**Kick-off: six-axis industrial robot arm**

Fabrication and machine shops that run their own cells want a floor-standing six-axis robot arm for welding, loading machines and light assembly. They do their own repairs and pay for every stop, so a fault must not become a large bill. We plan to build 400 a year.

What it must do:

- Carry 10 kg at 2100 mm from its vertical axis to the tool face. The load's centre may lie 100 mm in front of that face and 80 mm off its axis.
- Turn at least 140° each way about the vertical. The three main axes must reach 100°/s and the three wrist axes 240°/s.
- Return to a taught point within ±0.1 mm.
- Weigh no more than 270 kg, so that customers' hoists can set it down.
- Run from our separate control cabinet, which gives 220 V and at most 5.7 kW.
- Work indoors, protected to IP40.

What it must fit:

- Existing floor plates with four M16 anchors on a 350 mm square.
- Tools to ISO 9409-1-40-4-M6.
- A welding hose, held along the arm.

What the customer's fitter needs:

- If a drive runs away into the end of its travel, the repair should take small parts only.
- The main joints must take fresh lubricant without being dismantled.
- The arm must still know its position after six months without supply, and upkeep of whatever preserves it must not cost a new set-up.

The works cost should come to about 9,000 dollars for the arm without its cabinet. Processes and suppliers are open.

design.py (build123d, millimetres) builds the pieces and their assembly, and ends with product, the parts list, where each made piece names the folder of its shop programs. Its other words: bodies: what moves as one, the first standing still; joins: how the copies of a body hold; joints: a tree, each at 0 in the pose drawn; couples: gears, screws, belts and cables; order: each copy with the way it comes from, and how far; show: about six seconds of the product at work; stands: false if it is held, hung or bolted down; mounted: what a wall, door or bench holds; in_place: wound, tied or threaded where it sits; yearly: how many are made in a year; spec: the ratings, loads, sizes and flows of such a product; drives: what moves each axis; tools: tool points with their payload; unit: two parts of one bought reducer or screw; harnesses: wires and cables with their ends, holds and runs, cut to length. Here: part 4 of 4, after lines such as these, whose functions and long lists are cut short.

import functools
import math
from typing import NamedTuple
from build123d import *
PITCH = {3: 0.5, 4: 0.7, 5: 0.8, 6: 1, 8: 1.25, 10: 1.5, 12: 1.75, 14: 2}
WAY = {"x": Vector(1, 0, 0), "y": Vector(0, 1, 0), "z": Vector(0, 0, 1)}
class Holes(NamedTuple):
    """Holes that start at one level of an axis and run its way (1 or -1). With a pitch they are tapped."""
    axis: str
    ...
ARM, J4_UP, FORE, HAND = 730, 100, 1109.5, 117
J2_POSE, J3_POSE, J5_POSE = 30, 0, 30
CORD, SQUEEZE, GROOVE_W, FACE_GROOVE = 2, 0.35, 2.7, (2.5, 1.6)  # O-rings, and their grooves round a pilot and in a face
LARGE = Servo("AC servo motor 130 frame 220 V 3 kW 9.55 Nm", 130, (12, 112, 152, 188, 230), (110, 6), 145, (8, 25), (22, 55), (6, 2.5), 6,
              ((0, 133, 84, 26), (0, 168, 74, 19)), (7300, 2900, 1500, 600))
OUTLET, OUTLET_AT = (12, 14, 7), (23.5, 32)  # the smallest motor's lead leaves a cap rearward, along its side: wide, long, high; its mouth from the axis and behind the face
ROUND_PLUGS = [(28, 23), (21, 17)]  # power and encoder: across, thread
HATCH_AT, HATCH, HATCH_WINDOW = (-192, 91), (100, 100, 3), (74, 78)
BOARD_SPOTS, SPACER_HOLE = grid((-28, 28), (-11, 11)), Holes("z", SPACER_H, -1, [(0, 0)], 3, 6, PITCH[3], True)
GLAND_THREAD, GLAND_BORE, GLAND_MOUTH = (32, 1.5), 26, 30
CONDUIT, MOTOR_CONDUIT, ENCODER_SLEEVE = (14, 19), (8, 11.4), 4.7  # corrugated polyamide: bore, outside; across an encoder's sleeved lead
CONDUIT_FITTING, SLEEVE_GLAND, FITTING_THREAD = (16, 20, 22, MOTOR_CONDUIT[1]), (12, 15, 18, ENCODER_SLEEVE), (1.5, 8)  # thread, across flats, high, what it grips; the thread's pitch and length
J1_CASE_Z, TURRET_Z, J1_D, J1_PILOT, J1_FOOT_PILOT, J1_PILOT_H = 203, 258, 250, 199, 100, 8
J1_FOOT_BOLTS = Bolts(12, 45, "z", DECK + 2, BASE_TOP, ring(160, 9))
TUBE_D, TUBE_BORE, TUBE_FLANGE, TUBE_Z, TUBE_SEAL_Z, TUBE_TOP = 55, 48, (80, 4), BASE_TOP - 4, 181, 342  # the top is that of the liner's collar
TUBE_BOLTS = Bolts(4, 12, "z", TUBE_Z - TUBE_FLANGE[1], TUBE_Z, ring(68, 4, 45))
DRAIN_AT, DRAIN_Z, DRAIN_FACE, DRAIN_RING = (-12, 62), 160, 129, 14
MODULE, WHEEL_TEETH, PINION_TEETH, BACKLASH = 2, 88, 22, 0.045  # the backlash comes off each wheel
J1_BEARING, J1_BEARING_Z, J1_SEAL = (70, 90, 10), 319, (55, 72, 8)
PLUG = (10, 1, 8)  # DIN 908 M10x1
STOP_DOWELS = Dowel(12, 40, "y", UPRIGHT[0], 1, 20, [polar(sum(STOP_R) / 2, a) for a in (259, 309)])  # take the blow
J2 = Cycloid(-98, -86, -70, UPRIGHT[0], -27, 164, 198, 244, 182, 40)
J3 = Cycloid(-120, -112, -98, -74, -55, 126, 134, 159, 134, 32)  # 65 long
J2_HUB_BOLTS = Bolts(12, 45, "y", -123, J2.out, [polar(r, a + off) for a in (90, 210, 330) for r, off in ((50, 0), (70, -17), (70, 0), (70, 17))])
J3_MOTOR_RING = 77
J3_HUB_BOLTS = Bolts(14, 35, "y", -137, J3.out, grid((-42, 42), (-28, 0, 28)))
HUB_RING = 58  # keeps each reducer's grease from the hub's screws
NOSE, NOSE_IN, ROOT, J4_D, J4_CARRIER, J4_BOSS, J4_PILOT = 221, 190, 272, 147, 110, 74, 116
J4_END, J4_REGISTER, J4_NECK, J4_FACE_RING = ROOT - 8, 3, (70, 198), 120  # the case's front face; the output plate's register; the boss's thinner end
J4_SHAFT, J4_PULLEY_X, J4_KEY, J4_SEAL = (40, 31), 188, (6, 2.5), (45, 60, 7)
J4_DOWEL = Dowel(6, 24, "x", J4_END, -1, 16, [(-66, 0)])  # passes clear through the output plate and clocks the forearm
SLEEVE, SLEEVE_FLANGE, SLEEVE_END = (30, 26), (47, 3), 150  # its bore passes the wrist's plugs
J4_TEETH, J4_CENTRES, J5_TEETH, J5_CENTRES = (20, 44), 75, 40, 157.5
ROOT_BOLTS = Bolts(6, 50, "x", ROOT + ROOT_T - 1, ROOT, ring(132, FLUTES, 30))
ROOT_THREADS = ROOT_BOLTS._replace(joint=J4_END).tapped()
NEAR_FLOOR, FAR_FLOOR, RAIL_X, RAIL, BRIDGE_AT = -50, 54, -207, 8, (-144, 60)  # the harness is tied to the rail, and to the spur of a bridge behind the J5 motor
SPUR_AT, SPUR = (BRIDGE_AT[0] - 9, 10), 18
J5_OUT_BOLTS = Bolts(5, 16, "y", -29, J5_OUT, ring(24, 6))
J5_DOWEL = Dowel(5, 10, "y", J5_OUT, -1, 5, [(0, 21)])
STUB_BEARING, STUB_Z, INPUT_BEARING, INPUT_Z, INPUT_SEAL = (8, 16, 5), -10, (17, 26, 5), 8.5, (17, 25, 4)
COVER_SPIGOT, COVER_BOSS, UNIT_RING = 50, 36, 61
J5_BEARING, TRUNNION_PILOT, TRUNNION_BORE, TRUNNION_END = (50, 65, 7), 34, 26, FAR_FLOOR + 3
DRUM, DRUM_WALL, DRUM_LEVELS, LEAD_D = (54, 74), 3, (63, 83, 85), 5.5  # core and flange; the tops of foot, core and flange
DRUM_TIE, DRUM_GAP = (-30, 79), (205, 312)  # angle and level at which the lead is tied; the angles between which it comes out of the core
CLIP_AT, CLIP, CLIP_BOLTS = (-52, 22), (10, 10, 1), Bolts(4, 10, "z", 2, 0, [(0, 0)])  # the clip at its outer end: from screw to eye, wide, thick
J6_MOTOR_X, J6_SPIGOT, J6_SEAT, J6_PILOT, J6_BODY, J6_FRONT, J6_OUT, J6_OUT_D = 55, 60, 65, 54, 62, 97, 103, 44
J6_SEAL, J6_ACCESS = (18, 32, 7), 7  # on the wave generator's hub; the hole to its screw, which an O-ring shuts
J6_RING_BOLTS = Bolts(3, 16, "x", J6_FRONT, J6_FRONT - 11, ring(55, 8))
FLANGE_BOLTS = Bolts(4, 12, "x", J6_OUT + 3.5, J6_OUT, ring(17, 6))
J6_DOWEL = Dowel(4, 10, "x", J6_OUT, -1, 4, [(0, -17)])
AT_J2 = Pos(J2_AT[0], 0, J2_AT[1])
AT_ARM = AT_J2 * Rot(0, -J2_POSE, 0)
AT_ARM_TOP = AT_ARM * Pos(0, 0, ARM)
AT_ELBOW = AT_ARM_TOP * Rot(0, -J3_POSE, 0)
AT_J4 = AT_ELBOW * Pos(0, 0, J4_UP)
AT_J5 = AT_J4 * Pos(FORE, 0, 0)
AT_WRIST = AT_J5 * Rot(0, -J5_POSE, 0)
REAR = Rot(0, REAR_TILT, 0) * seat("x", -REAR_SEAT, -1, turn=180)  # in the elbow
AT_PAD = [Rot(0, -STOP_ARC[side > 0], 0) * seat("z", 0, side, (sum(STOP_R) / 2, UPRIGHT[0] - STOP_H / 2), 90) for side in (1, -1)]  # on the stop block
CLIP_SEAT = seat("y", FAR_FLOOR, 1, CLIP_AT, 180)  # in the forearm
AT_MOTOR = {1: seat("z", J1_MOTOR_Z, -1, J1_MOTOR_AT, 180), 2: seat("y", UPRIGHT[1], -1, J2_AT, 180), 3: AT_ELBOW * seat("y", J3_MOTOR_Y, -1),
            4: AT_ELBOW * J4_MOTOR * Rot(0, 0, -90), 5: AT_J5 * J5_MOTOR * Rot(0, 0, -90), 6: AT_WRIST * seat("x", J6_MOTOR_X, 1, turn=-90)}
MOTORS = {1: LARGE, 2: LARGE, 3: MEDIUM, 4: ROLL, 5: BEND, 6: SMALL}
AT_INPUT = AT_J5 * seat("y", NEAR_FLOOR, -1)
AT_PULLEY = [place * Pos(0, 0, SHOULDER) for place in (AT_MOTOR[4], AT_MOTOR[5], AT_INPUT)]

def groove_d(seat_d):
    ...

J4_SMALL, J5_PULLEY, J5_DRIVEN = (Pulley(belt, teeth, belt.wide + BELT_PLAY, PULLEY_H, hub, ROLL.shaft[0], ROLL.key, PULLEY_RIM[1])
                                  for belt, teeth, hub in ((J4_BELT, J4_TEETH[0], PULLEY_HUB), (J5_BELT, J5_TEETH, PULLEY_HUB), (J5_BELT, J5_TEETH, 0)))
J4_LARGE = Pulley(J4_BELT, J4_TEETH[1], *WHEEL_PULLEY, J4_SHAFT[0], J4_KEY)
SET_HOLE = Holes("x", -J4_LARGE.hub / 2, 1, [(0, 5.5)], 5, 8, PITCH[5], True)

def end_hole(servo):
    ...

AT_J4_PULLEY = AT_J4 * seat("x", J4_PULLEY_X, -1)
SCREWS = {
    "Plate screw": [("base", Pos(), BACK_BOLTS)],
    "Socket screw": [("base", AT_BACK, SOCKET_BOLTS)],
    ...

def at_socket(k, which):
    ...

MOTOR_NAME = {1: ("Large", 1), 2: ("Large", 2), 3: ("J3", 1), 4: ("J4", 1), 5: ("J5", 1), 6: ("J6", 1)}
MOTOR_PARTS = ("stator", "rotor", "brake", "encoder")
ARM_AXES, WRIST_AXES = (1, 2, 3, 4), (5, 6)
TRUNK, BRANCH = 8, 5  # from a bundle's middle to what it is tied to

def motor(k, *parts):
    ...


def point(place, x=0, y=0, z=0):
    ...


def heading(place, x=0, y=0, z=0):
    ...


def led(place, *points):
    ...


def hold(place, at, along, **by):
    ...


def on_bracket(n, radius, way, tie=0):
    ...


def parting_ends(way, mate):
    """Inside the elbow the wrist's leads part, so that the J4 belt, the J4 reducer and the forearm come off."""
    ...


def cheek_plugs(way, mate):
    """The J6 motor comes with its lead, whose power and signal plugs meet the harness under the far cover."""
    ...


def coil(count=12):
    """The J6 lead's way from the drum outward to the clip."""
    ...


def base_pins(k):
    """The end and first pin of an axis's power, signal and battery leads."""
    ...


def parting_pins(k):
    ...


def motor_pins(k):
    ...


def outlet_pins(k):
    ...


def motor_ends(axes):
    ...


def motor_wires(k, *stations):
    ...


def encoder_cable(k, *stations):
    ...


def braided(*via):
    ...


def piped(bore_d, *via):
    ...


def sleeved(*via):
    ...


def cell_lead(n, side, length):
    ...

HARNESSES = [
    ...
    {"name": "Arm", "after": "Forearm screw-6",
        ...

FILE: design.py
     "runs": [["power", 110, "inlet"], ["signals", 110, "inlet"], ["plate earth", 135, [-235, 0, 100], "inlet"], ["power earth", 110, "inlet"], ["signals earth", 110, "inlet"],
              ["earth bar", 145, [-194, -60, 34], [-190, -20, 52], "inlet"],
              sleeved("battery", 250, [-185, 10, 118], [-200, -50, 112], [-205, -25, 92], "inlet"),  # long enough to lay the hatch down
              braided("inlet", 180, [-95, 0, 28], [-50, 0, 18], "base"),
              braided("base", 302, [-8, 0, 200], "window"),  # a loose braid, in which each wire twists by itself over the whole height
              braided("window", 57, "duct"), braided("window", 75, "turret gland"),
              ["duct", 84, "conduit fitting 1"], piped(MOTOR_CONDUIT[0], "conduit fitting 1", 295, [88, 150, 375], [90, 208, 440], "motor 1"),
              ["duct", 106, "conduit fitting 2"], piped(MOTOR_CONDUIT[0], "conduit fitting 2", 107, "motor 2"),
              sleeved("duct", 72, "encoder gland 1", 265, [82, 130, 430], [72, 190, 500], "encoder 1"), sleeved("duct", 104, "encoder gland 2", 170, [112, 120, 380], "encoder 2"),
              piped(CONDUIT[0], "turret gland", 480, *led(AT_ARM, (-195, -150, -25), (-110, -220, -35), (-40, -190, 30)), "lower bar", 540, *led(AT_ARM, (-45, -145, 380)), "upper bar",
                    385, *led(AT_ARM_TOP, (0, -180, 10), (25, -210, 110)), "elbow gland"),
              ["lower bar", 160, *led(AT_ARM, (-12, -150, 170), (15, -142, 145), (36, -135, 100)), "arm earth"],
              braided("elbow gland", 150, *led(AT_ELBOW, (18, -42, 130)), "elbow", 47, "drum"), ["drum", 70, "motor 3"], ["drum", 100, "encoder 3"],
              ["drum", 125, *led(AT_ELBOW, (15, 72, 140)), "motor 4"], ["drum", 120, *led(AT_ELBOW, (2, 78, 140)), "encoder 4"],
              ["elbow", 60, "wrist power"], ["elbow", 64, "wrist signals"]],
     "wires": [*(["PE", f"earth bar.{way}", f"{end} earth.1", f"{size} mm2 PTFE flex green-yellow"] for way, end, size in ((7, "arm", 2.5), (8, "plate", 2.5), (9, "signals", 2.5), (10, "power", 4))),
               *(wire for k in MOTORS for wire in motor_wires(k, base_pins, motor_pins if k in ARM_AXES else parting_pins))],
     "cables": [encoder_cable(k, base_pins, motor_pins if k in ARM_AXES else parting_pins) for k in MOTORS]},
    {"name": "Wrist", "after": "Forearm screw-6",
     "ends": {**parting_ends(1, "Arm"), **motor_ends([5]), **cheek_plugs(-1, "J6 lead")},
     "holds": {"sleeve": on_bracket(2, BRANCH - 1, -1),
               "head": hold(AT_J5, (RAIL_X, 31, RAIL / 2 + BRANCH - 1), (0, 1, 0), tie="Forearm-1"),
               "cheek": hold(AT_J5, (SPUR_AT[0], BRIDGE_AT[1] + RAIL / 2 + BRANCH - 1, SPUR_AT[1]), (1, 0, 0), tie="Forearm-1")},
     "runs": [["wrist power", 60, "sleeve"], ["wrist signals", 63, "sleeve"],
              braided("sleeve", 850, *led(AT_J4, (SLEEVE_END, 0, 0), (ROOT + 20, 0, 0)), *led(AT_J5, (-260, -8, 5)), "head", 76, "cheek"),
              ["cheek", 109, *led(AT_J5, (-97, 45, 9)), "motor 5"], ["cheek", 129, *led(AT_J5, (-94, 56, -12)), "encoder 5"], ["cheek", 58, "motor 6"], ["cheek", 47, "encoder 6"]],
     "wires": [wire for k in WRIST_AXES for wire in motor_wires(k, parting_pins, motor_pins)],
     "cables": [encoder_cable(k, parting_pins, motor_pins) for k in WRIST_AXES]},
    {"name": "J6 lead", "after": "J6 case screw-8",
     "ends": {"outlet": {"on": "J6 stator-1", "by": "lead", "at": point(AT_MOTOR[6], 0, OUTLET_AT[0], -OUTLET_AT[1]), "out": heading(AT_MOTOR[6], z=-1), "row": heading(AT_MOTOR[6], 1), "pitch": 0.6},
              **cheek_plugs(1, "Wrist")},
     "holds": {"core": hold(AT_WRIST * Rot(0, -DRUM_TIE[0], 0), ((DRUM[0] + LEAD_D) / 2, DRUM_TIE[1], 0), (0, 0, 1), tie="Lead drum-1"),
               "clip": hold(AT_J5 * CLIP_SEAT, (0, CLIP[0], LEAD_D / 2 + 2 * CLIP[2]), (1, 0, 0), by="Lead clip-1", after="Lead clip-1")},
     "runs": [braided("outlet", 129, *led(AT_WRIST, (-5, 45, 3), (-9, 65, -8), (3, 77, -26)), "core", 376, *coil(), "clip"), ["clip", 43, "motor 6"], ["clip", 44, "encoder 6"]],
     "wires": motor_wires(6, motor_pins, outlet_pins),
     "cables": [encoder_cable(6, motor_pins, outlet_pins)]},
    cell_lead(1, -1, 75), cell_lead(2, 1, 90)]


# ---- The product
RED, BLACK, BRIGHT = "#e81c20 paint", "#232325 paint", "zinc steel"
REDUCERS = {1: ("hollow cycloidal reducer size 100C, ratio 36.75, with centre gear and a grease outlet in its carrier", 36.75), 2: ("cycloidal reducer size 110E, ratio 111", 111), 3: ("cycloidal reducer size 42, ratio 126", 126),
            4: ("hollow cycloidal reducer size 10C, ratio 27, with main seal, input shaft on two ball bearings and two grease ports", 27 - 1),  # one less, as its case turns and the motor stands with the carrier
            5: ("flat strain wave reducer size 20, ratio 100, with sealed output bearing", 100), 6: ("strain wave reducer size 17, ratio 50, with sealed output bearing", 50)}
FIRST_STAGE = {1: WHEEL_TEETH / PINION_TEETH, 4: J4_TEETH[1] / J4_TEETH[0]}
MOTOR_TORQUE, EFFICIENCY = {1: 9.55, 2: 9.55, 3: 3.18, 4: 1.27, 5: 0.64, 6: 0.32}, 0.8
REDUCER_TORQUE = {1: (980, 2450), 2: (1078, 2695), 3: (412, 1029), 4: (98, 245), 5: (28, 57), 6: (16, 34)}  # rated and peak, N m
SPEED = {1: 110, 2: 146, 3: 134, 4: 273, 5: 300, 6: 336}
# All motors are rated at 3000 rpm, and five stay under that. J5's reaches 5000 of its 6000 rpm, where its 200 W still give 30 N m at the joint.


def motor_case(k):
    return motor(k, "stator", "brake", "encoder")


def named(name, which=0):
    """The copies in one set of screws."""
    counts = [len(bolts.spots) for _, _, bolts in SCREWS[name]]
    return [f"{name}-{sum(counts[:which]) + k + 1}" for k in range(counts[which])]


def several(name, count):
    return [f"{name}-{k + 1}" for k in range(count)]


def put(names, way, travel):
    return {"put": [names] if isinstance(names, str) else names, "from": way, "travel": travel}


def drive_in(name, which=0, clear=5):
    _, place, bolts = SCREWS[name][which]
    return put(named(name, which), heading(place, *WAY[bolts.axis] * -bolts.way), bolts.length + clear)


def made(name, material, finish):
    return name, {"folder": name.lower().replace(" ", "_"), "material": material, "finish": finish}


def bought(title, material, finish, grams, *holes):
    return {"bought": title, "material": material, "finish": finish, "grams": grams, "threads": [thread for some in holes for thread in some.threads()]}


def male(d, pitch, length):
    return {"male": True, "d": d, "pitch": pitch, "from": [0, 0, 0], "to": [0, 0, -length]}


def reducer(k, finish, grams, *holes):
    return bought(REDUCERS[k][0], "alloy steel 42CrMo4", finish, grams, *holes)


def motor_part(servo, part):
    entry = bought(servo.title + " at 3000 rpm, with shaft seal, 24 V brake and absolute encoder", "steel", BLACK, servo.grams[MOTOR_PARTS.index(part)])
    if part == "rotor":
        entry.update(finish="steel", threads=end_hole(servo).threads())
    elif servo is LARGE and part != "stator":
        (across, behind, mouth, _), (_, d) = servo.sockets[part == "encoder"], ROUND_PLUGS[part == "encoder"]
        entry.update(threads=[{"male": True, "d": d, "pitch": 1, "from": [across, mouth, -behind], "to": [across, mouth + 6, -behind]}])
    return entry


def o_ring(seat_d):
    """The stock size for a groove round a pilot, in which it sits stretched by 2%."""
    return {"bought": f"ORING {round(groove_d(seat_d) / 1.02)}x{CORD}"}


def face_ring(d):
    return {"bought": f"ORING {d - 2 * CORD}x{CORD}"}


def lip_seal(sizes, grams):
    return bought("rotary shaft seal {} x {} x {}".format(*sizes), "rubber NBR", "black rubber", grams)


def bearing(name, number, sizes, *grams):
    return {f"{name} {race}": bought("ball bearing {}, {} x {} x {}".format(number, *sizes), "bearing steel 100Cr6", "steel", mass) for race, mass in zip(("inner", "outer"), grams)}


def dowel_pin(dowel, grams):
    return bought(f"hardened dowel pin ISO 8734 {dowel.d} m6 x {dowel.length}", "bearing steel 100Cr6", "steel", grams)


def stock_pulley(pulley, grams, *holes):
    return bought(f"timing pulley {pulley.belt.profile}, {pulley.teeth} teeth, {'flanged, ' * bool(pulley.rim)}bore {pulley.bore} H7 with keyway", "aluminium", "aluminium", grams, *holes)


def hinge(name, on, moves, place, axis, *travel):
    return {"name": name, "type": "hinge", "on": on, "moves": moves, "at": point(place), "axis": heading(place, *axis), **({"range": list(travel)} if travel else {})}


def belt_drive(k, which, pulley_name):
    """A wrist motor on its plate, with its pulley."""
    out = heading(AT_MOTOR[k], z=1)
    return {"group": f"J{k} drive", "steps": [{"put": motor(k)}, put(f"J{k} motor plate-1", out, 40), drive_in("Small motor screw", which), put(pulley_name, out, 40), *cap_pulley(which)]}


def races(name):
    return [f"{name} bearing {race}-1" for race in ("outer", "inner")]


def cap_pulley(which):
    return [put(f"Pulley washer-{which + 1}", heading(AT_PULLEY[which], z=1), 10), drive_in("Pulley screw", which)]


UP, DOWN, NEAR, FAR, BEHIND = [0, 0, 1], [0, 0, -1], [0, -1, 0], [0, 1, 0], [-1, 0, 0]
AHEAD, ASTERN, OUTWARD = heading(AT_J4, x=1), heading(AT_J4, x=-1), heading(AT_WRIST, x=1)
BODIES = {
    "base": ["Base-1", "J1 carrier-1", "Cable tube-1", "Tube liner-1", "Tube O-ring-1"],
    "turret": ["Turret-1", "J1 case-1", "J1 O-ring-1", "J1 bearing outer-1", "Lip seal-1", "Stop pin-1", "Stop buffer-1", "Buffer washer-1", *motor_case(1), *motor_case(2), *several("Motor O-ring", 2),
               *several("Power plug", 2), *several("Encoder plug", 2), "J2 case-1", "J2 O-ring-1", "Stop block-1", "Stop pad-1", "Rear stop pad-1", *several("Stop dowel", 2),
               "Gland plate-1", "Turret gland-1", "Gland insert-1", "Tie plate-1", *several("Conduit fitting", 2), *several("Encoder gland", 2)],
    "upper arm": ["Upper arm-1", "J2 carrier-1", "J3 carrier-1", *several("Hub O-ring", 2), *several("Tie bar", 2), "J3 stop pin-1", "Elbow buffer-1", "J3 stop washer-1", "Earth washer-2"],
    "elbow": ["Elbow housing-1", "J3 case-1", "J3 O-ring-1", "J3 motor flange-1", "J3 motor O-ring-1", *motor_case(3), "J4 carrier-1", "J4 O-ring-1", "J4 neck O-ring-1", "J4 lip seal-1", "J4 motor plate-1",
              "Belt cam-1", *several("J4 plate washer", 5), *motor_case(4), "J4 belt-1", "J4 stop pin-1", "Elbow bracket-1", "Cable bracket-1", "Gland ring-1", "Elbow gland-1", "Gland insert-2", "Rear cover-1", "Side cover-1"],
    "forearm": ["Forearm-1", "J4 case-1", "J4 output plate-1", "J4 plate O-ring-1", "J4 lip seal-2", "J4 dowel-1", "Cable sleeve-1", "Lead clip-1",
                "J5 case-1", "J5 input cover-1", "Input bearing outer-1", "J5 lip seal-1", "Wrist O-ring-1",
                "J5 motor plate-1", *several("J5 plate washer", 4), *motor_case(5), "J5 belt-1", "J5 bearing outer-1", *several("Wrist cover", 2), *several("Name plate", 2)],
    "wrist": ["Wrist body-1", "J5 output-1", "J5 dowel-1", "Stub bearing outer-1", "Trunnion-1", "Lead drum-1", "J5 bearing inner-1",
              "J6 motor flange-1", "J6 lip seal-1", "Wrist O-ring-2", *motor_case(6), "J6 case-1", "J6 bearing ring-1"],
    "flange": ["Tool flange-1", "J6 output-1", "J6 dowel-1", "Flange O-ring-1"],
    "J1 input": ["J1 centre gear-1", "J1 bearing inner-1"],
    "J1 rotor": [*motor(1, "rotor"), "J1 pinion-1", "Pinion washer-1"],
    "J2 rotor": [*motor(2, "rotor"), "J2 input gear-1"],
    "J3 rotor": [*motor(3, "rotor"), "J3 input gear-1"],
    "J4 input": ["J4 input shaft-1", "J4 reducer pulley-1", "Set screw-1"],
    "J4 rotor": [*motor(4, "rotor"), "J4 motor pulley-1", "Pulley washer-1"],
    "J5 input": ["J5 input shaft-1", "J5 wave generator-1", "Generator key-1", "Stub bearing inner-1", "Input bearing inner-1", "Pulley key-1", "J5 reducer pulley-1", "Pulley washer-3"],
    "J5 rotor": [*motor(5, "rotor"), "J5 pulley-1", "Pulley washer-2"],
    "J6 rotor": [*motor(6, "rotor"), "J6 wave generator-1"],
}

product = {
    "name": "Six-axis industrial robot arm, 10 kg, 2100 mm",
    "yearly": 400,
    "pieces": {
        **dict([
            made("Base", "cast iron", BLACK), made("Turret", "ductile iron", RED), made("Upper arm", "ductile iron", RED),
            made("Elbow housing", "aluminium A356", RED), made("Forearm", "aluminium A356", RED), made("Wrist body", "aluminium A356", RED),
            made("Rear cover", "aluminium A356", BLACK), made("Side cover", "aluminium A356", "aluminium"), made("Wrist cover", "aluminium A356", BLACK),
            made("Connector plate", "mild steel S235", BLACK), made("Battery hatch", "steel DC01", BLACK), made("Floor plate", "steel DC01", BLACK), made("Battery strap", "steel DC01", BLACK),
            made("Gland plate", "mild steel S235", BLACK), made("Gland ring", "mild steel S235", BLACK), made("Cable bracket", "mild steel S235", BRIGHT), made("Tie bar", "mild steel S235", BRIGHT),
            made("J4 motor plate", "mild steel S235", BRIGHT), made("J5 motor plate", "mild steel S235", BRIGHT), made("Belt cam", "mild steel S235", BRIGHT), made("Base bracket", "mild steel S235", BRIGHT),
            made("Buffer washer", "steel DC01", BRIGHT), made("Pinion washer", "mild steel S235", "blackened steel"), made("Pulley washer", "steel DC01", BRIGHT),
            made("Rating plate", "aluminium 5052-H32", "#4a4a4c paint"), made("Name plate", "aluminium 5052-H32", "aluminium"),
            made("Cable tube", "steel C45", "blackened steel"), made("Cable sleeve", "acetal (POM)", "white plastic"),
            made("Stop pin", "alloy steel 42CrMo4", BRIGHT), made("Stop block", "steel C45", "blackened steel"), made("Stop buffer", "TPU", "#c8681c plastic"), made("Stop pad", "TPU", "#c8681c plastic"),
            made("J1 pinion", "case-hardening steel 16MnCr5", "steel"), made("J3 motor flange", "steel C45", "blackened steel"), made("J6 motor flange", "aluminium 6061-T6", RED),
            made("J4 output plate", "aluminium 6061-T6", BLACK), made("J5 input cover", "aluminium 6061-T6", "aluminium"), made("J5 input shaft", "alloy steel 42CrMo4", "blackened steel"),
            made("Elbow buffer", "TPU", "#c8681c plastic"), made("Lead drum", "PA12", "white plastic"), made("Trunnion", "steel C45", "blackened steel"), made("Tool flange", "steel C45", "blackened steel"),
            made("Elbow bracket", "mild steel S235", BRIGHT), made("Tie plate", "mild steel S235", BRIGHT), made("Tube liner", "acetal (POM)", "white plastic"),
            made("J3 stop pin", "alloy steel 42CrMo4", "blackened steel"), made("J4 stop pin", "alloy steel 42CrMo4", "blackened steel"), made("Zero gauge", "steel C45", "blackened steel"), made("Cell pad", "foam", "black rubber"), made("Hatch gasket", "foam", "black rubber"), made("Battery board", "FR4", "green plastic")]),
        "Rear stop pad": {"folder": "stop_pad", "material": "TPU", "finish": "black plastic"},
        **{f"{MOTOR_NAME[k][0]} {part}": motor_part(servo, part) for k, servo in MOTORS.items() for part in MOTOR_PARTS},
        "J1 carrier": reducer(1, "blackened steel", 11200, J1_FOOT_BOLTS.tapped(), TUBE_BOLTS.tapped()), "J1 case": reducer(1, "stainless steel", 8300), "J1 centre gear": reducer(1, "steel", 3900),
        "J2 carrier": reducer(2, "steel", 9900, J2_HUB_BOLTS.tapped()), "J2 case": reducer(2, "stainless steel", 7500), "J2 input gear": reducer(2, "steel", 500),
        "J3 carrier": reducer(3, "steel", 4300, J3_HUB_BOLTS.tapped()), "J3 case": reducer(3, RED, 2000), "J3 input gear": reducer(3, "steel", 210),
        "J4 carrier": reducer(4, "steel", 2400), "J4 case": reducer(4, BLACK, 2200, ROOT_THREADS), "J4 input shaft": reducer(4, "steel", 590),
        "J5 case": reducer(5, "steel", 380), "J5 output": reducer(5, "steel", 220, J5_OUT_BOLTS.tapped(10)), "J5 wave generator": reducer(5, "steel", 65),
        "J6 case": reducer(6, "blackened steel", 310, J6_RING_BOLTS.tapped()), "J6 bearing ring": reducer(6, "blackened steel", 110),
        "J6 output": reducer(6, "steel", 200, FLANGE_BOLTS.tapped()), "J6 wave generator": reducer(6, "steel", 60),
        **bearing("J1 bearing", "6814 C3", J1_BEARING, 55, 80), **bearing("J5 bearing", "6810-2RS C3", J5_BEARING, 20, 32),
        **bearing("Input bearing", "6803-2RS C3", INPUT_BEARING, 3, 5), **bearing("Stub bearing", "688-2RS C3", STUB_BEARING, 1.5, 2.5),
        "Lip seal": lip_seal(J1_SEAL, 25), "J4 lip seal": lip_seal(J4_SEAL, 15), "J5 lip seal": lip_seal(INPUT_SEAL, 2), "J6 lip seal": lip_seal(J6_SEAL, 6),
        "Stop dowel": dowel_pin(STOP_DOWELS, 35), "J4 dowel": dowel_pin(J4_DOWEL, 5), "J5 dowel": dowel_pin(J5_DOWEL, 1.5), "J6 dowel": dowel_pin(J6_DOWEL, 1),
        "Generator key": bought("parallel key DIN 6885 A 4 x 4 x 8", "steel C45", "steel", 1), "Pulley key": bought("parallel key DIN 6885 A 5 x 5 x 10", "steel C45", "steel", 2),
        "J4 motor pulley": stock_pulley(J4_SMALL, 35), "J4 reducer pulley": stock_pulley(J4_LARGE, 180, SET_HOLE), "J5 pulley": stock_pulley(J5_PULLEY, 38), "J5 reducer pulley": stock_pulley(J5_DRIVEN, 30),
        "J1 O-ring": o_ring(J1_PILOT), "J2 O-ring": o_ring(J2.pilot_d), "J3 O-ring": o_ring(J3.pilot_d), "Motor O-ring": o_ring(LARGE.pilot[0]),
        "Tube O-ring": o_ring(TUBE_D), "J4 O-ring": o_ring(J4_BOSS), "J4 neck O-ring": o_ring(J4_NECK[0]), "Drain O-ring": face_ring(DRAIN_RING),
        "Hub O-ring": face_ring(HUB_RING), "J3 motor O-ring": face_ring(J3_MOTOR_RING), "J4 plate O-ring": face_ring(J4_FACE_RING), "Wrist O-ring": face_ring(UNIT_RING), "Flange O-ring": face_ring(J6_ACCESS + 2 * CORD),
        "J4 belt": bought("toothed belt 315-5GT-20, 5 mm pitch, high-torque profile, glass cords", "rubber CR", "black rubber", 26), "J5 belt": bought("toothed belt HTD 435-3M-9", "rubber CR", "black rubber", 10),
        "Turret gland": {**bought("conduit gland M32x1.5, short", "brass", "chrome", 130), "threads": [male(*GLAND_THREAD, 8)]},
        "Elbow gland": {**bought("conduit gland M32x1.5, long, wide collar", "brass", "chrome", 230), "threads": [male(*GLAND_THREAD, 8)]},
        "Gland insert": bought("slit sealing insert for an M32 gland and its conduit", "rubber NBR", "black rubber", 9),
        "Conduit fitting": {**bought("conduit fitting M16x1.5, IP66, for corrugated conduit of bore 8", "PA6", "black plastic", 7), "threads": [male(CONDUIT_FITTING[0], *FITTING_THREAD)]},
        "Encoder gland": {**bought("cable gland M12x1.5, IP68, for 3 to 6.5", "PA6", "black plastic", 4), "threads": [male(SLEEVE_GLAND[0], *FITTING_THREAD)]},
        "Earth bar": bought("earth terminal bar, 10 screw ways for 6 mm2", "brass", "brass", 35),
        "J3 stop washer": bought("extra large washer ISO 7094, 6.6 x 22 x 2", "steel", BRIGHT, 5),
        "Lead clip": bought("P-clip for a cable of 5.5, screw M4", "PA6", "black plastic", 0.5),
        "Base socket": bought("heavy-duty bulkhead socket size 16B, 40 crimp contacts and a leading PE contact, 16 A 500 V", "aluminium", "#55585a paint", 210),
        "Power plug": bought("angled motor plug M23, 6 pins, 28 A 630 V, with cable clamp and conduit adapter", "zinc", BLACK, 105, Holes("z", 0, 1, [(0, 0)], ROUND_PLUGS[0][1], 6, 1)),
        "Encoder plug": bought("angled encoder plug M17, 7 pins, with cable gland", "zinc", BLACK, 45, Holes("z", 0, 1, [(0, 0)], ROUND_PLUGS[1][1], 6, 1)),
        "Cell": bought("lithium thionyl chloride primary cell ER14505, 3.6 V, with leads", "steel", "#1f6fb5 plastic", 19),
        "Strap sleeve": bought("spacer sleeve 3.2 x 5 x 15", "PA6", "white plastic", 0.2),
        "Spacer": {**bought("hexagon spacer M3x8, male and female", "brass", "brass", 2), "threads": [male(3, PITCH[3], HATCH[2]), *SPACER_HOLE.threads()]},
        "Set screw": {"bought": "ISO4026 M5x6"}, "Earth washer": {"bought": "ISO7089 M4"}, "Site earth washer": {"bought": "ISO7089 M6"},
        "J4 plate washer": {"bought": "ISO7089 M5"}, "J5 plate washer": {"bought": "ISO7089 M4"},
        **{name: {"bought": f"{bolts.kind} M{bolts.size}x{bolts.length}", "finish": BRIGHT} for name, ((_, _, bolts), *_) in SCREWS.items()},
        "Grease plug": {**bought("screw plug DIN 908 M10x1 with sealing ring", "steel", BRIGHT, 7), "threads": [male(*PLUG)]},
    },
    "bodies": {body: own + [copy for name, sets in SCREWS.items() for k, (carrier, _, _) in enumerate(sets) if carrier == body for copy in named(name, k)] for body, own in BODIES.items()},
    "joins": [["J1 bearing inner-1", "J1 centre gear-1", "press"], ["J5 bearing inner-1", "Trunnion-1", "press"],
              *[[name, "J5 input shaft-1", "press"] for name in ("Stub bearing inner-1", "Input bearing inner-1", "J5 wave generator-1")],
              ["Lip seal-1", "Turret-1", "press"], ["J4 lip seal-1", "J4 carrier-1", "press"], ["J4 lip seal-2", "J4 output plate-1", "press"],
              ["J5 lip seal-1", "J5 input cover-1", "press"], ["J6 lip seal-1", "J6 motor flange-1", "press"],
              *[[name, "Turret-1", "press"] for name in several("Stop dowel", 2)], ["Tube liner-1", "Cable tube-1", "press"],
              ["Stop buffer-1", "Stop pin-1", "press"], ["Elbow buffer-1", "J3 stop pin-1", "press"],  # each is stretched over its pin
              ["J4 dowel-1", "J4 case-1", "press"], ["J5 dowel-1", "J5 output-1", "press"], ["J6 dowel-1", "J6 output-1", "press"],
              ["Gland insert-1", "Turret gland-1", "press"], ["Gland insert-2", "Elbow gland-1", "press"],  # each gland's cap nut squeezes its insert
              ["Rating plate-1", "Base-1", "glue"], ["Hatch gasket-1", "Battery hatch-1", "glue"], ["Name plate-1", "Wrist cover-1", "glue"], ["Name plate-2", "Wrist cover-2", "glue"]],  # by adhesive film
    # The ranges are the controller's. Past them, the J1 buffer meets its post at 163 degrees each way, the J2 dogs their pads at 115 forward and 67 back, the J3 buffer its lugs at -77 and 112, and the J4 pin its lug at 167 each way.
    "joints": [
        hinge("J1", "base", "turret", Pos(0, 0, J1_CASE_Z), UP, -155, 155),
        hinge("J2", "turret", "upper arm", AT_J2 * Pos(0, J2.flange, 0), NEAR, -113 - J2_POSE, 65 - J2_POSE),
        hinge("J3", "upper arm", "elbow", AT_ELBOW * Pos(0, J3.flange, 0), NEAR, -75 - J3_POSE, 110 - J3_POSE),
        hinge("J4", "elbow", "forearm", AT_J4 * Pos(ROOT - 25, 0, 0), [1, 0, 0], -165, 165),
        hinge("J5", "forearm", "wrist", AT_J5, NEAR, -115 - J5_POSE, 115 - J5_POSE),
        hinge("J6", "wrist", "flange", AT_WRIST * Pos(J6_FRONT, 0, 0), [1, 0, 0], -360, 360),
        hinge("J1 input", "turret", "J1 input", Pos(0, 0, J1_BEARING_Z), UP),
        hinge("J4 input", "elbow", "J4 input", AT_J4 * Pos(NOSE, 0, 0), [1, 0, 0]),
        hinge("J5 input", "forearm", "J5 input", AT_PULLEY[2], UP),
        *[hinge(f"J{k} rotor", on, f"J{k} rotor", AT_MOTOR[k], DOWN if k == 1 else UP) for k, on in zip(MOTORS, ("turret", "turret", "elbow", "elbow", "forearm", "wrist"))]],
    "couples": [
        {"follows": "J1 input", "drive": "J1", "ratio": -REDUCERS[1][1], "between": ["J1 centre gear-1", "J1 carrier-1"], "unit": True},
        {"follows": "J1 rotor", "drive": "J1 input", "ratio": -FIRST_STAGE[1], "between": ["J1 pinion-1", "J1 centre gear-1"]},
        {"follows": "J2 rotor", "drive": "J2", "ratio": REDUCERS[2][1], "between": ["J2 input gear-1", "J2 carrier-1"], "unit": True},
        {"follows": "J3 rotor", "drive": "J3", "ratio": -REDUCERS[3][1], "between": ["J3 input gear-1", "J3 carrier-1"], "unit": True},
        {"follows": "J4 input", "drive": "J4", "ratio": -REDUCERS[4][1], "between": ["J4 input shaft-1", "J4 case-1"], "unit": True},
        {"follows": "J4 rotor", "drive": "J4 input", "between": ["J4 motor pulley-1", "J4 reducer pulley-1"], "belt": "J4 belt-1"},
        {"follows": "J5 input", "drive": "J5", "ratio": -REDUCERS[5][1], "between": ["J5 wave generator-1", "J5 output-1"], "unit": True},
        {"follows": "J5 rotor", "drive": "J5 input", "between": ["J5 pulley-1", "J5 reducer pulley-1"], "belt": "J5 belt-1"},
        {"follows": "J6 rotor", "drive": "J6", "ratio": -REDUCERS[6][1], "between": ["J6 wave generator-1", "J6 output-1"], "unit": True}],
    "drives": [{"joint": f"J{k}", "by": motor(k, "stator", "rotor"), "speed": SPEED[k], "brake": True,
                "rated": round(min(REDUCER_TORQUE[k][0], geared := MOTOR_TORQUE[k] * FIRST_STAGE.get(k, 1) * REDUCERS[k][1] * EFFICIENCY)), "peak": round(min(REDUCER_TORQUE[k][1], 3 * geared))} for k in MOTORS],
    "tools": [{"on": "Tool flange-1", "at": point(AT_WRIST, HAND), "payload_kg": 10}],
    "harnesses": HARNESSES,
    # The input gears of J2 and J3 and the J6 wave generator are sold with their reducers and put in with them here; the fitter screws them to their motors first
    "order": [
        {"put": ["Base-1"]},
        put("Rating plate-1", NEAR, 10), put("Base bracket-1", DOWN, 150), drive_in("Bracket screw"), put("Drain O-ring-1", UP, 10),
        {"put": ["Earth bar-1"], "path": [[0, 86, 0], [-130, 0, 0]]}, drive_in("Earth bar screw"), put("Zero gauge-1", FAR, 200), drive_in("Gauge screw"),
        put("Site earth washer-1", BEHIND, 10), drive_in("Site earth screw"),

        {"group": "turret", "steps": [
            {"put": ["Turret-1"]}, {"put": ["Tie plate-1"], "path": [[0, -6, 0], [0, 0, -150]]}, drive_in("Tie plate screw", clear=60),
            put(several("Conduit fitting", 2), FAR, 20), put(several("Encoder gland", 2), FAR, 20), put("Lip seal-1", DOWN, 90),
            {"group": "J1 reducer", "steps": [{"put": ["J1 case-1", "J1 carrier-1", "J1 centre gear-1"]}, put("J1 O-ring-1", UP, 80), put(races("J1"), UP, 20)]},
            put("@J1 reducer", DOWN, 80), drive_in("J1 case screw"),
            {"group": "tube", "steps": [{"put": ["Cable tube-1"]}, put("Tube liner-1", UP, 180), put("Tube O-ring-1", UP, 170)]}, put("@tube", DOWN, 180), drive_in("Tube screw"),
            put("Stop pin-1", DOWN, 90), put("Stop buffer-1", DOWN, 90), put("Buffer washer-1", DOWN, 40), drive_in("Buffer screw")]},
        put("@turret", UP, 100), drive_in("J1 carrier screw"), put("Floor plate-1", DOWN, 20), drive_in("Floor screw"),
        {"group": "J1 drive", "steps": [{"put": motor(1)}, put("Motor O-ring-1", DOWN, 60), put("J1 pinion-1", DOWN, 60), put("Pinion washer-1", DOWN, 10), drive_in("Pinion screw")]},
        put("@J1 drive", UP, 350), drive_in("Large motor screw"),
        {"group": "J2 reducer", "steps": [{"put": ["J2 case-1", "J2 carrier-1", "J2 input gear-1"]}, put("J2 O-ring-1", FAR, 60)]},
        put("@J2 reducer", NEAR, 70), drive_in("J2 case screw"),
        {"group": "J2 drive", "steps": [{"put": motor(2)}, put("Motor O-ring-2", NEAR, 60)]},
        put("@J2 drive", FAR, 70), drive_in("Large motor screw", 1), drive_in("J2 input screw"),
        {"group": "stop", "steps": [
            {"put": ["Stop block-1"]}, put("Stop pad-1", heading(AT_PAD[0], z=1), 20), drive_in("Pad screw"), put("Rear stop pad-1", heading(AT_PAD[1], z=1), 20), drive_in("Pad screw", 1)]},
        put(several("Stop dowel", 2), NEAR, 30), put("@stop", NEAR, 60), drive_in("Stop screw"),
        {"group": "upper arm", "steps": [
            {"put": ["Upper arm-1"]}, put(several("Hub O-ring", 2), FAR, 30), put("J3 stop pin-1", FAR, 45), put("Elbow buffer-1", FAR, 40), put("J3 stop washer-1", FAR, 10), drive_in("J3 stop screw"),
            {"put": ["Tie bar-1"], "path": [[0, 8, 0], heading(AT_ARM, 25, 0, -80), [0, -45, 0]]}, drive_in("Tie bar screw"),
            {"put": ["Tie bar-2"], "path": [[0, 5, 0], heading(AT_ARM, 20, 0, 60), [0, -40, 0]]}, drive_in("Tie bar screw", 1)]},
        put("@upper arm", NEAR, 60), drive_in("J2 hub screw"),
        {"group": "elbow", "steps": [
            {"put": ["Elbow housing-1"]},
            {"group": "J3 drive", "steps": [{"put": ["J3 motor flange-1"]}, put("J3 motor O-ring-1", FAR, 10), put(motor(3), FAR, 50), drive_in("J3 motor screw")]},
            put("@J3 drive", NEAR, 240),
            {"group": "J3 reducer", "steps": [{"put": ["J3 case-1", "J3 carrier-1", "J3 input gear-1"]}, put("J3 O-ring-1", FAR, 40)]},
            put("@J3 reducer", NEAR, 90), drive_in("J3 case screw"), drive_in("J3 input screw"), put("Elbow bracket-1", FAR, 170), drive_in("Bracket screw", 1),
            {"group": "J4 reducer", "steps": [
                {"put": ["J4 case-1", "J4 carrier-1", "J4 input shaft-1"]}, put("J4 lip seal-1", ASTERN, 55), put("J4 O-ring-1", ASTERN, 70), put("J4 neck O-ring-1", ASTERN, 50),
                put("J4 reducer pulley-1", ASTERN, 40), put("Set screw-1", heading(AT_J4_PULLEY, x=-1), 20), put("J4 dowel-1", AHEAD, 20)]},
            put("@J4 reducer", AHEAD, 80), drive_in("J4 carrier screw"), put("J4 stop pin-1", AHEAD, 40), drive_in("J4 stop screw"),
            {"group": "J4 output", "steps": [{"put": ["J4 output plate-1"]}, put("J4 lip seal-2", ASTERN, 15), put("J4 plate O-ring-1", ASTERN, 15)]},
            put("@J4 output", AHEAD, 30), put("Cable sleeve-1", AHEAD, 135), drive_in("Sleeve screw"),
            belt_drive(4, 0, "J4 motor pulley-1"), put("@J4 drive", ASTERN, 260), {"put": ["J4 belt-1"], "in_place": "wound"},  # it comes in on the motor's pulley and slides onto the large one, which has no flanges
            put("Belt cam-1", ASTERN, 220), put(several("J4 plate washer", 5), ASTERN, 220), drive_in("J4 plate screw"), put("Cable bracket-1", ASTERN, 220), drive_in("Bracket screw", 2),
            put("Gland ring-1", NEAR, 40), drive_in("Gland ring screw"), put("Elbow gland-1", NEAR, 40)]},
        put("@elbow", FAR, 30), drive_in("J3 hub screw"),
        {"group": "forearm", "steps": [
            {"put": ["Forearm-1"]}, put("Wrist body-1", AHEAD, 120),
            {"group": "J5 shaft", "steps": [
                {"put": ["J5 input shaft-1"]}, put(races("Input"), NEAR, 30), put("Generator key-1", heading(AT_INPUT, 1), 10), put("J5 wave generator-1", FAR, 25), put(races("Stub"), FAR, 10)]},
            {"group": "J5 cover", "steps": [{"put": ["J5 input cover-1"]}, put("J5 lip seal-1", NEAR, 10), put("Wrist O-ring-1", FAR, 10)]},
            {"group": "J5 unit", "steps": [{"put": ["J5 case-1", "J5 output-1"]}, put("J5 dowel-1", FAR, 10), put("@J5 shaft", NEAR, 30), put("@J5 cover", NEAR, 30), put("Pulley key-1", heading(AT_INPUT, 1), 10)]},
            put("@J5 unit", NEAR, 50), drive_in("J5 case screw"), drive_in("J5 output screw", clear=100),
            {"group": "trunnion", "steps": [{"put": ["Trunnion-1"]}, put(races("J5"), NEAR, 30)]},
            put("@trunnion", FAR, 40), drive_in("Trunnion screw"), put("Lead drum-1", FAR, 20), drive_in("Drum screw"),
            {"group": "J6 drive", "steps": [{"put": motor(6)}, put("J6 motor flange-1", OUTWARD, 30), drive_in("J6 motor screw"), put("J6 lip seal-1", OUTWARD, 30), put("Wrist O-ring-2", OUTWARD, 30)]},
            {"group": "J6 unit", "steps": [{"put": ["J6 case-1", "J6 bearing ring-1", "J6 output-1", "J6 wave generator-1"]}, drive_in("J6 ring screw"), put("J6 dowel-1", OUTWARD, 10)]},
            put("@J6 drive", OUTWARD, 100), put("@J6 unit", OUTWARD, 30), drive_in("J6 case screw"), drive_in("J6 input screw"),
            put("Flange O-ring-1", OUTWARD, 10), put("Tool flange-1", OUTWARD, 10), drive_in("Flange screw"),
            put("Lead clip-1", FAR, 20), drive_in("Clip screw")]},
        put("@forearm", AHEAD, 20),
        *[{"put": [name], "path": [heading(AT_J4, 60), heading(AT_J4, 0, *spot)]} for name, spot in zip(named("Forearm screw"), ROOT_BOLTS.spots)],
        {"group": "gland plate", "steps": [{"put": ["Gland plate-1"]}, put("Turret gland-1", NEAR, 20)]},  # it hangs on the conduit until the harness is tied in the window
        put("@gland plate", NEAR, 10), drive_in("Gland plate screw"),
        put("Gland insert-1", NEAR, 30), put("Gland insert-2", NEAR, 40), put("Earth washer-2", NEAR, 70), drive_in("Earth screw", 1),
        belt_drive(5, 1, "J5 pulley-1"), put("@J5 drive", NEAR, 130),
        put("J5 reducer pulley-1", NEAR, 20), {"put": ["J5 belt-1"], "in_place": "wound"},  # it is hung on the motor's pulley, and the other goes onto its shaft inside it
        *cap_pulley(2), put(several("J5 plate washer", 4), NEAR, 20), drive_in("J5 plate screw"),
        {"group": "connector plate", "steps": [
            {"put": ["Connector plate-1"]}, put(several("Base socket", 2), BEHIND, 30), drive_in("Socket screw"), put("Earth washer-1", [1, 0, 0], 25), drive_in("Earth screw")]},
        put("@connector plate", BEHIND, 40), drive_in("Plate screw"),
        *[put([f"Power plug-{k}", f"Encoder plug-{k}"], heading(at_socket(k, 0), z=1), 20) for k in (1, 2)],
        {"group": "hatch", "steps": [
            {"put": ["Battery hatch-1"]}, put("Hatch gasket-1", NEAR, 10), put(several("Spacer", 4), NEAR, 10), put("Battery board-1", NEAR, 10), drive_in("Board screw"),
            put("Cell pad-1", NEAR, 10), put(several("Cell", 2), NEAR, 20), put(several("Strap sleeve", 2), NEAR, 20), put("Battery strap-1", NEAR, 10), drive_in("Strap screw")]},
        put("@hatch", FAR, 40), drive_in("Hatch screw"),
        drive_in("Grease plug", clear=200), *[drive_in("Grease plug", k) for k in range(1, len(SCREWS["Grease plug"]))],
        put("Rear cover-1", heading(AT_ELBOW * REAR, z=1), 20), drive_in("Elbow cover screw"), put("Side cover-1", FAR, 20), drive_in("Elbow cover screw", 1),
        put("Wrist cover-1", NEAR, 30), drive_in("Wrist cover screw"), put("Name plate-1", NEAR, 10),  # the covers go on a bead of silicone, which is no piece
        put("Wrist cover-2", FAR, 30), drive_in("Wrist cover screw", 1), put("Name plate-2", FAR, 10)],
    "show": [{"move": {"J1": -60, "J2": -70, "J3": 10, "J5": -90}, "seconds": 1.3},
             {"move": {"J2": -82, "J3": 14, "J5": -82, "J6": 90}, "seconds": 0.7},
             {"move": {"J2": -45, "J3": 10, "J5": -115}, "seconds": 0.7},
             {"move": {"J1": 95, "J4": 90, "J5": -70, "J6": -90}, "seconds": 2},
             {"move": {"J2": -70, "J3": 40, "J4": -90, "J5": 15, "J6": -270}, "seconds": 1.1},
             {"move": {"J1": 0, "J2": 0, "J3": 0, "J4": 0, "J5": 0, "J6": 0}, "seconds": 1.5}],
    "stands": False,
    "mounted": ["Base-1"],
    "spec": {"grams": 230000, "volts": 220, "watts": 5700, "ip": 40, "mates": [["Tool flange-1", "PCD 40"]]},
}
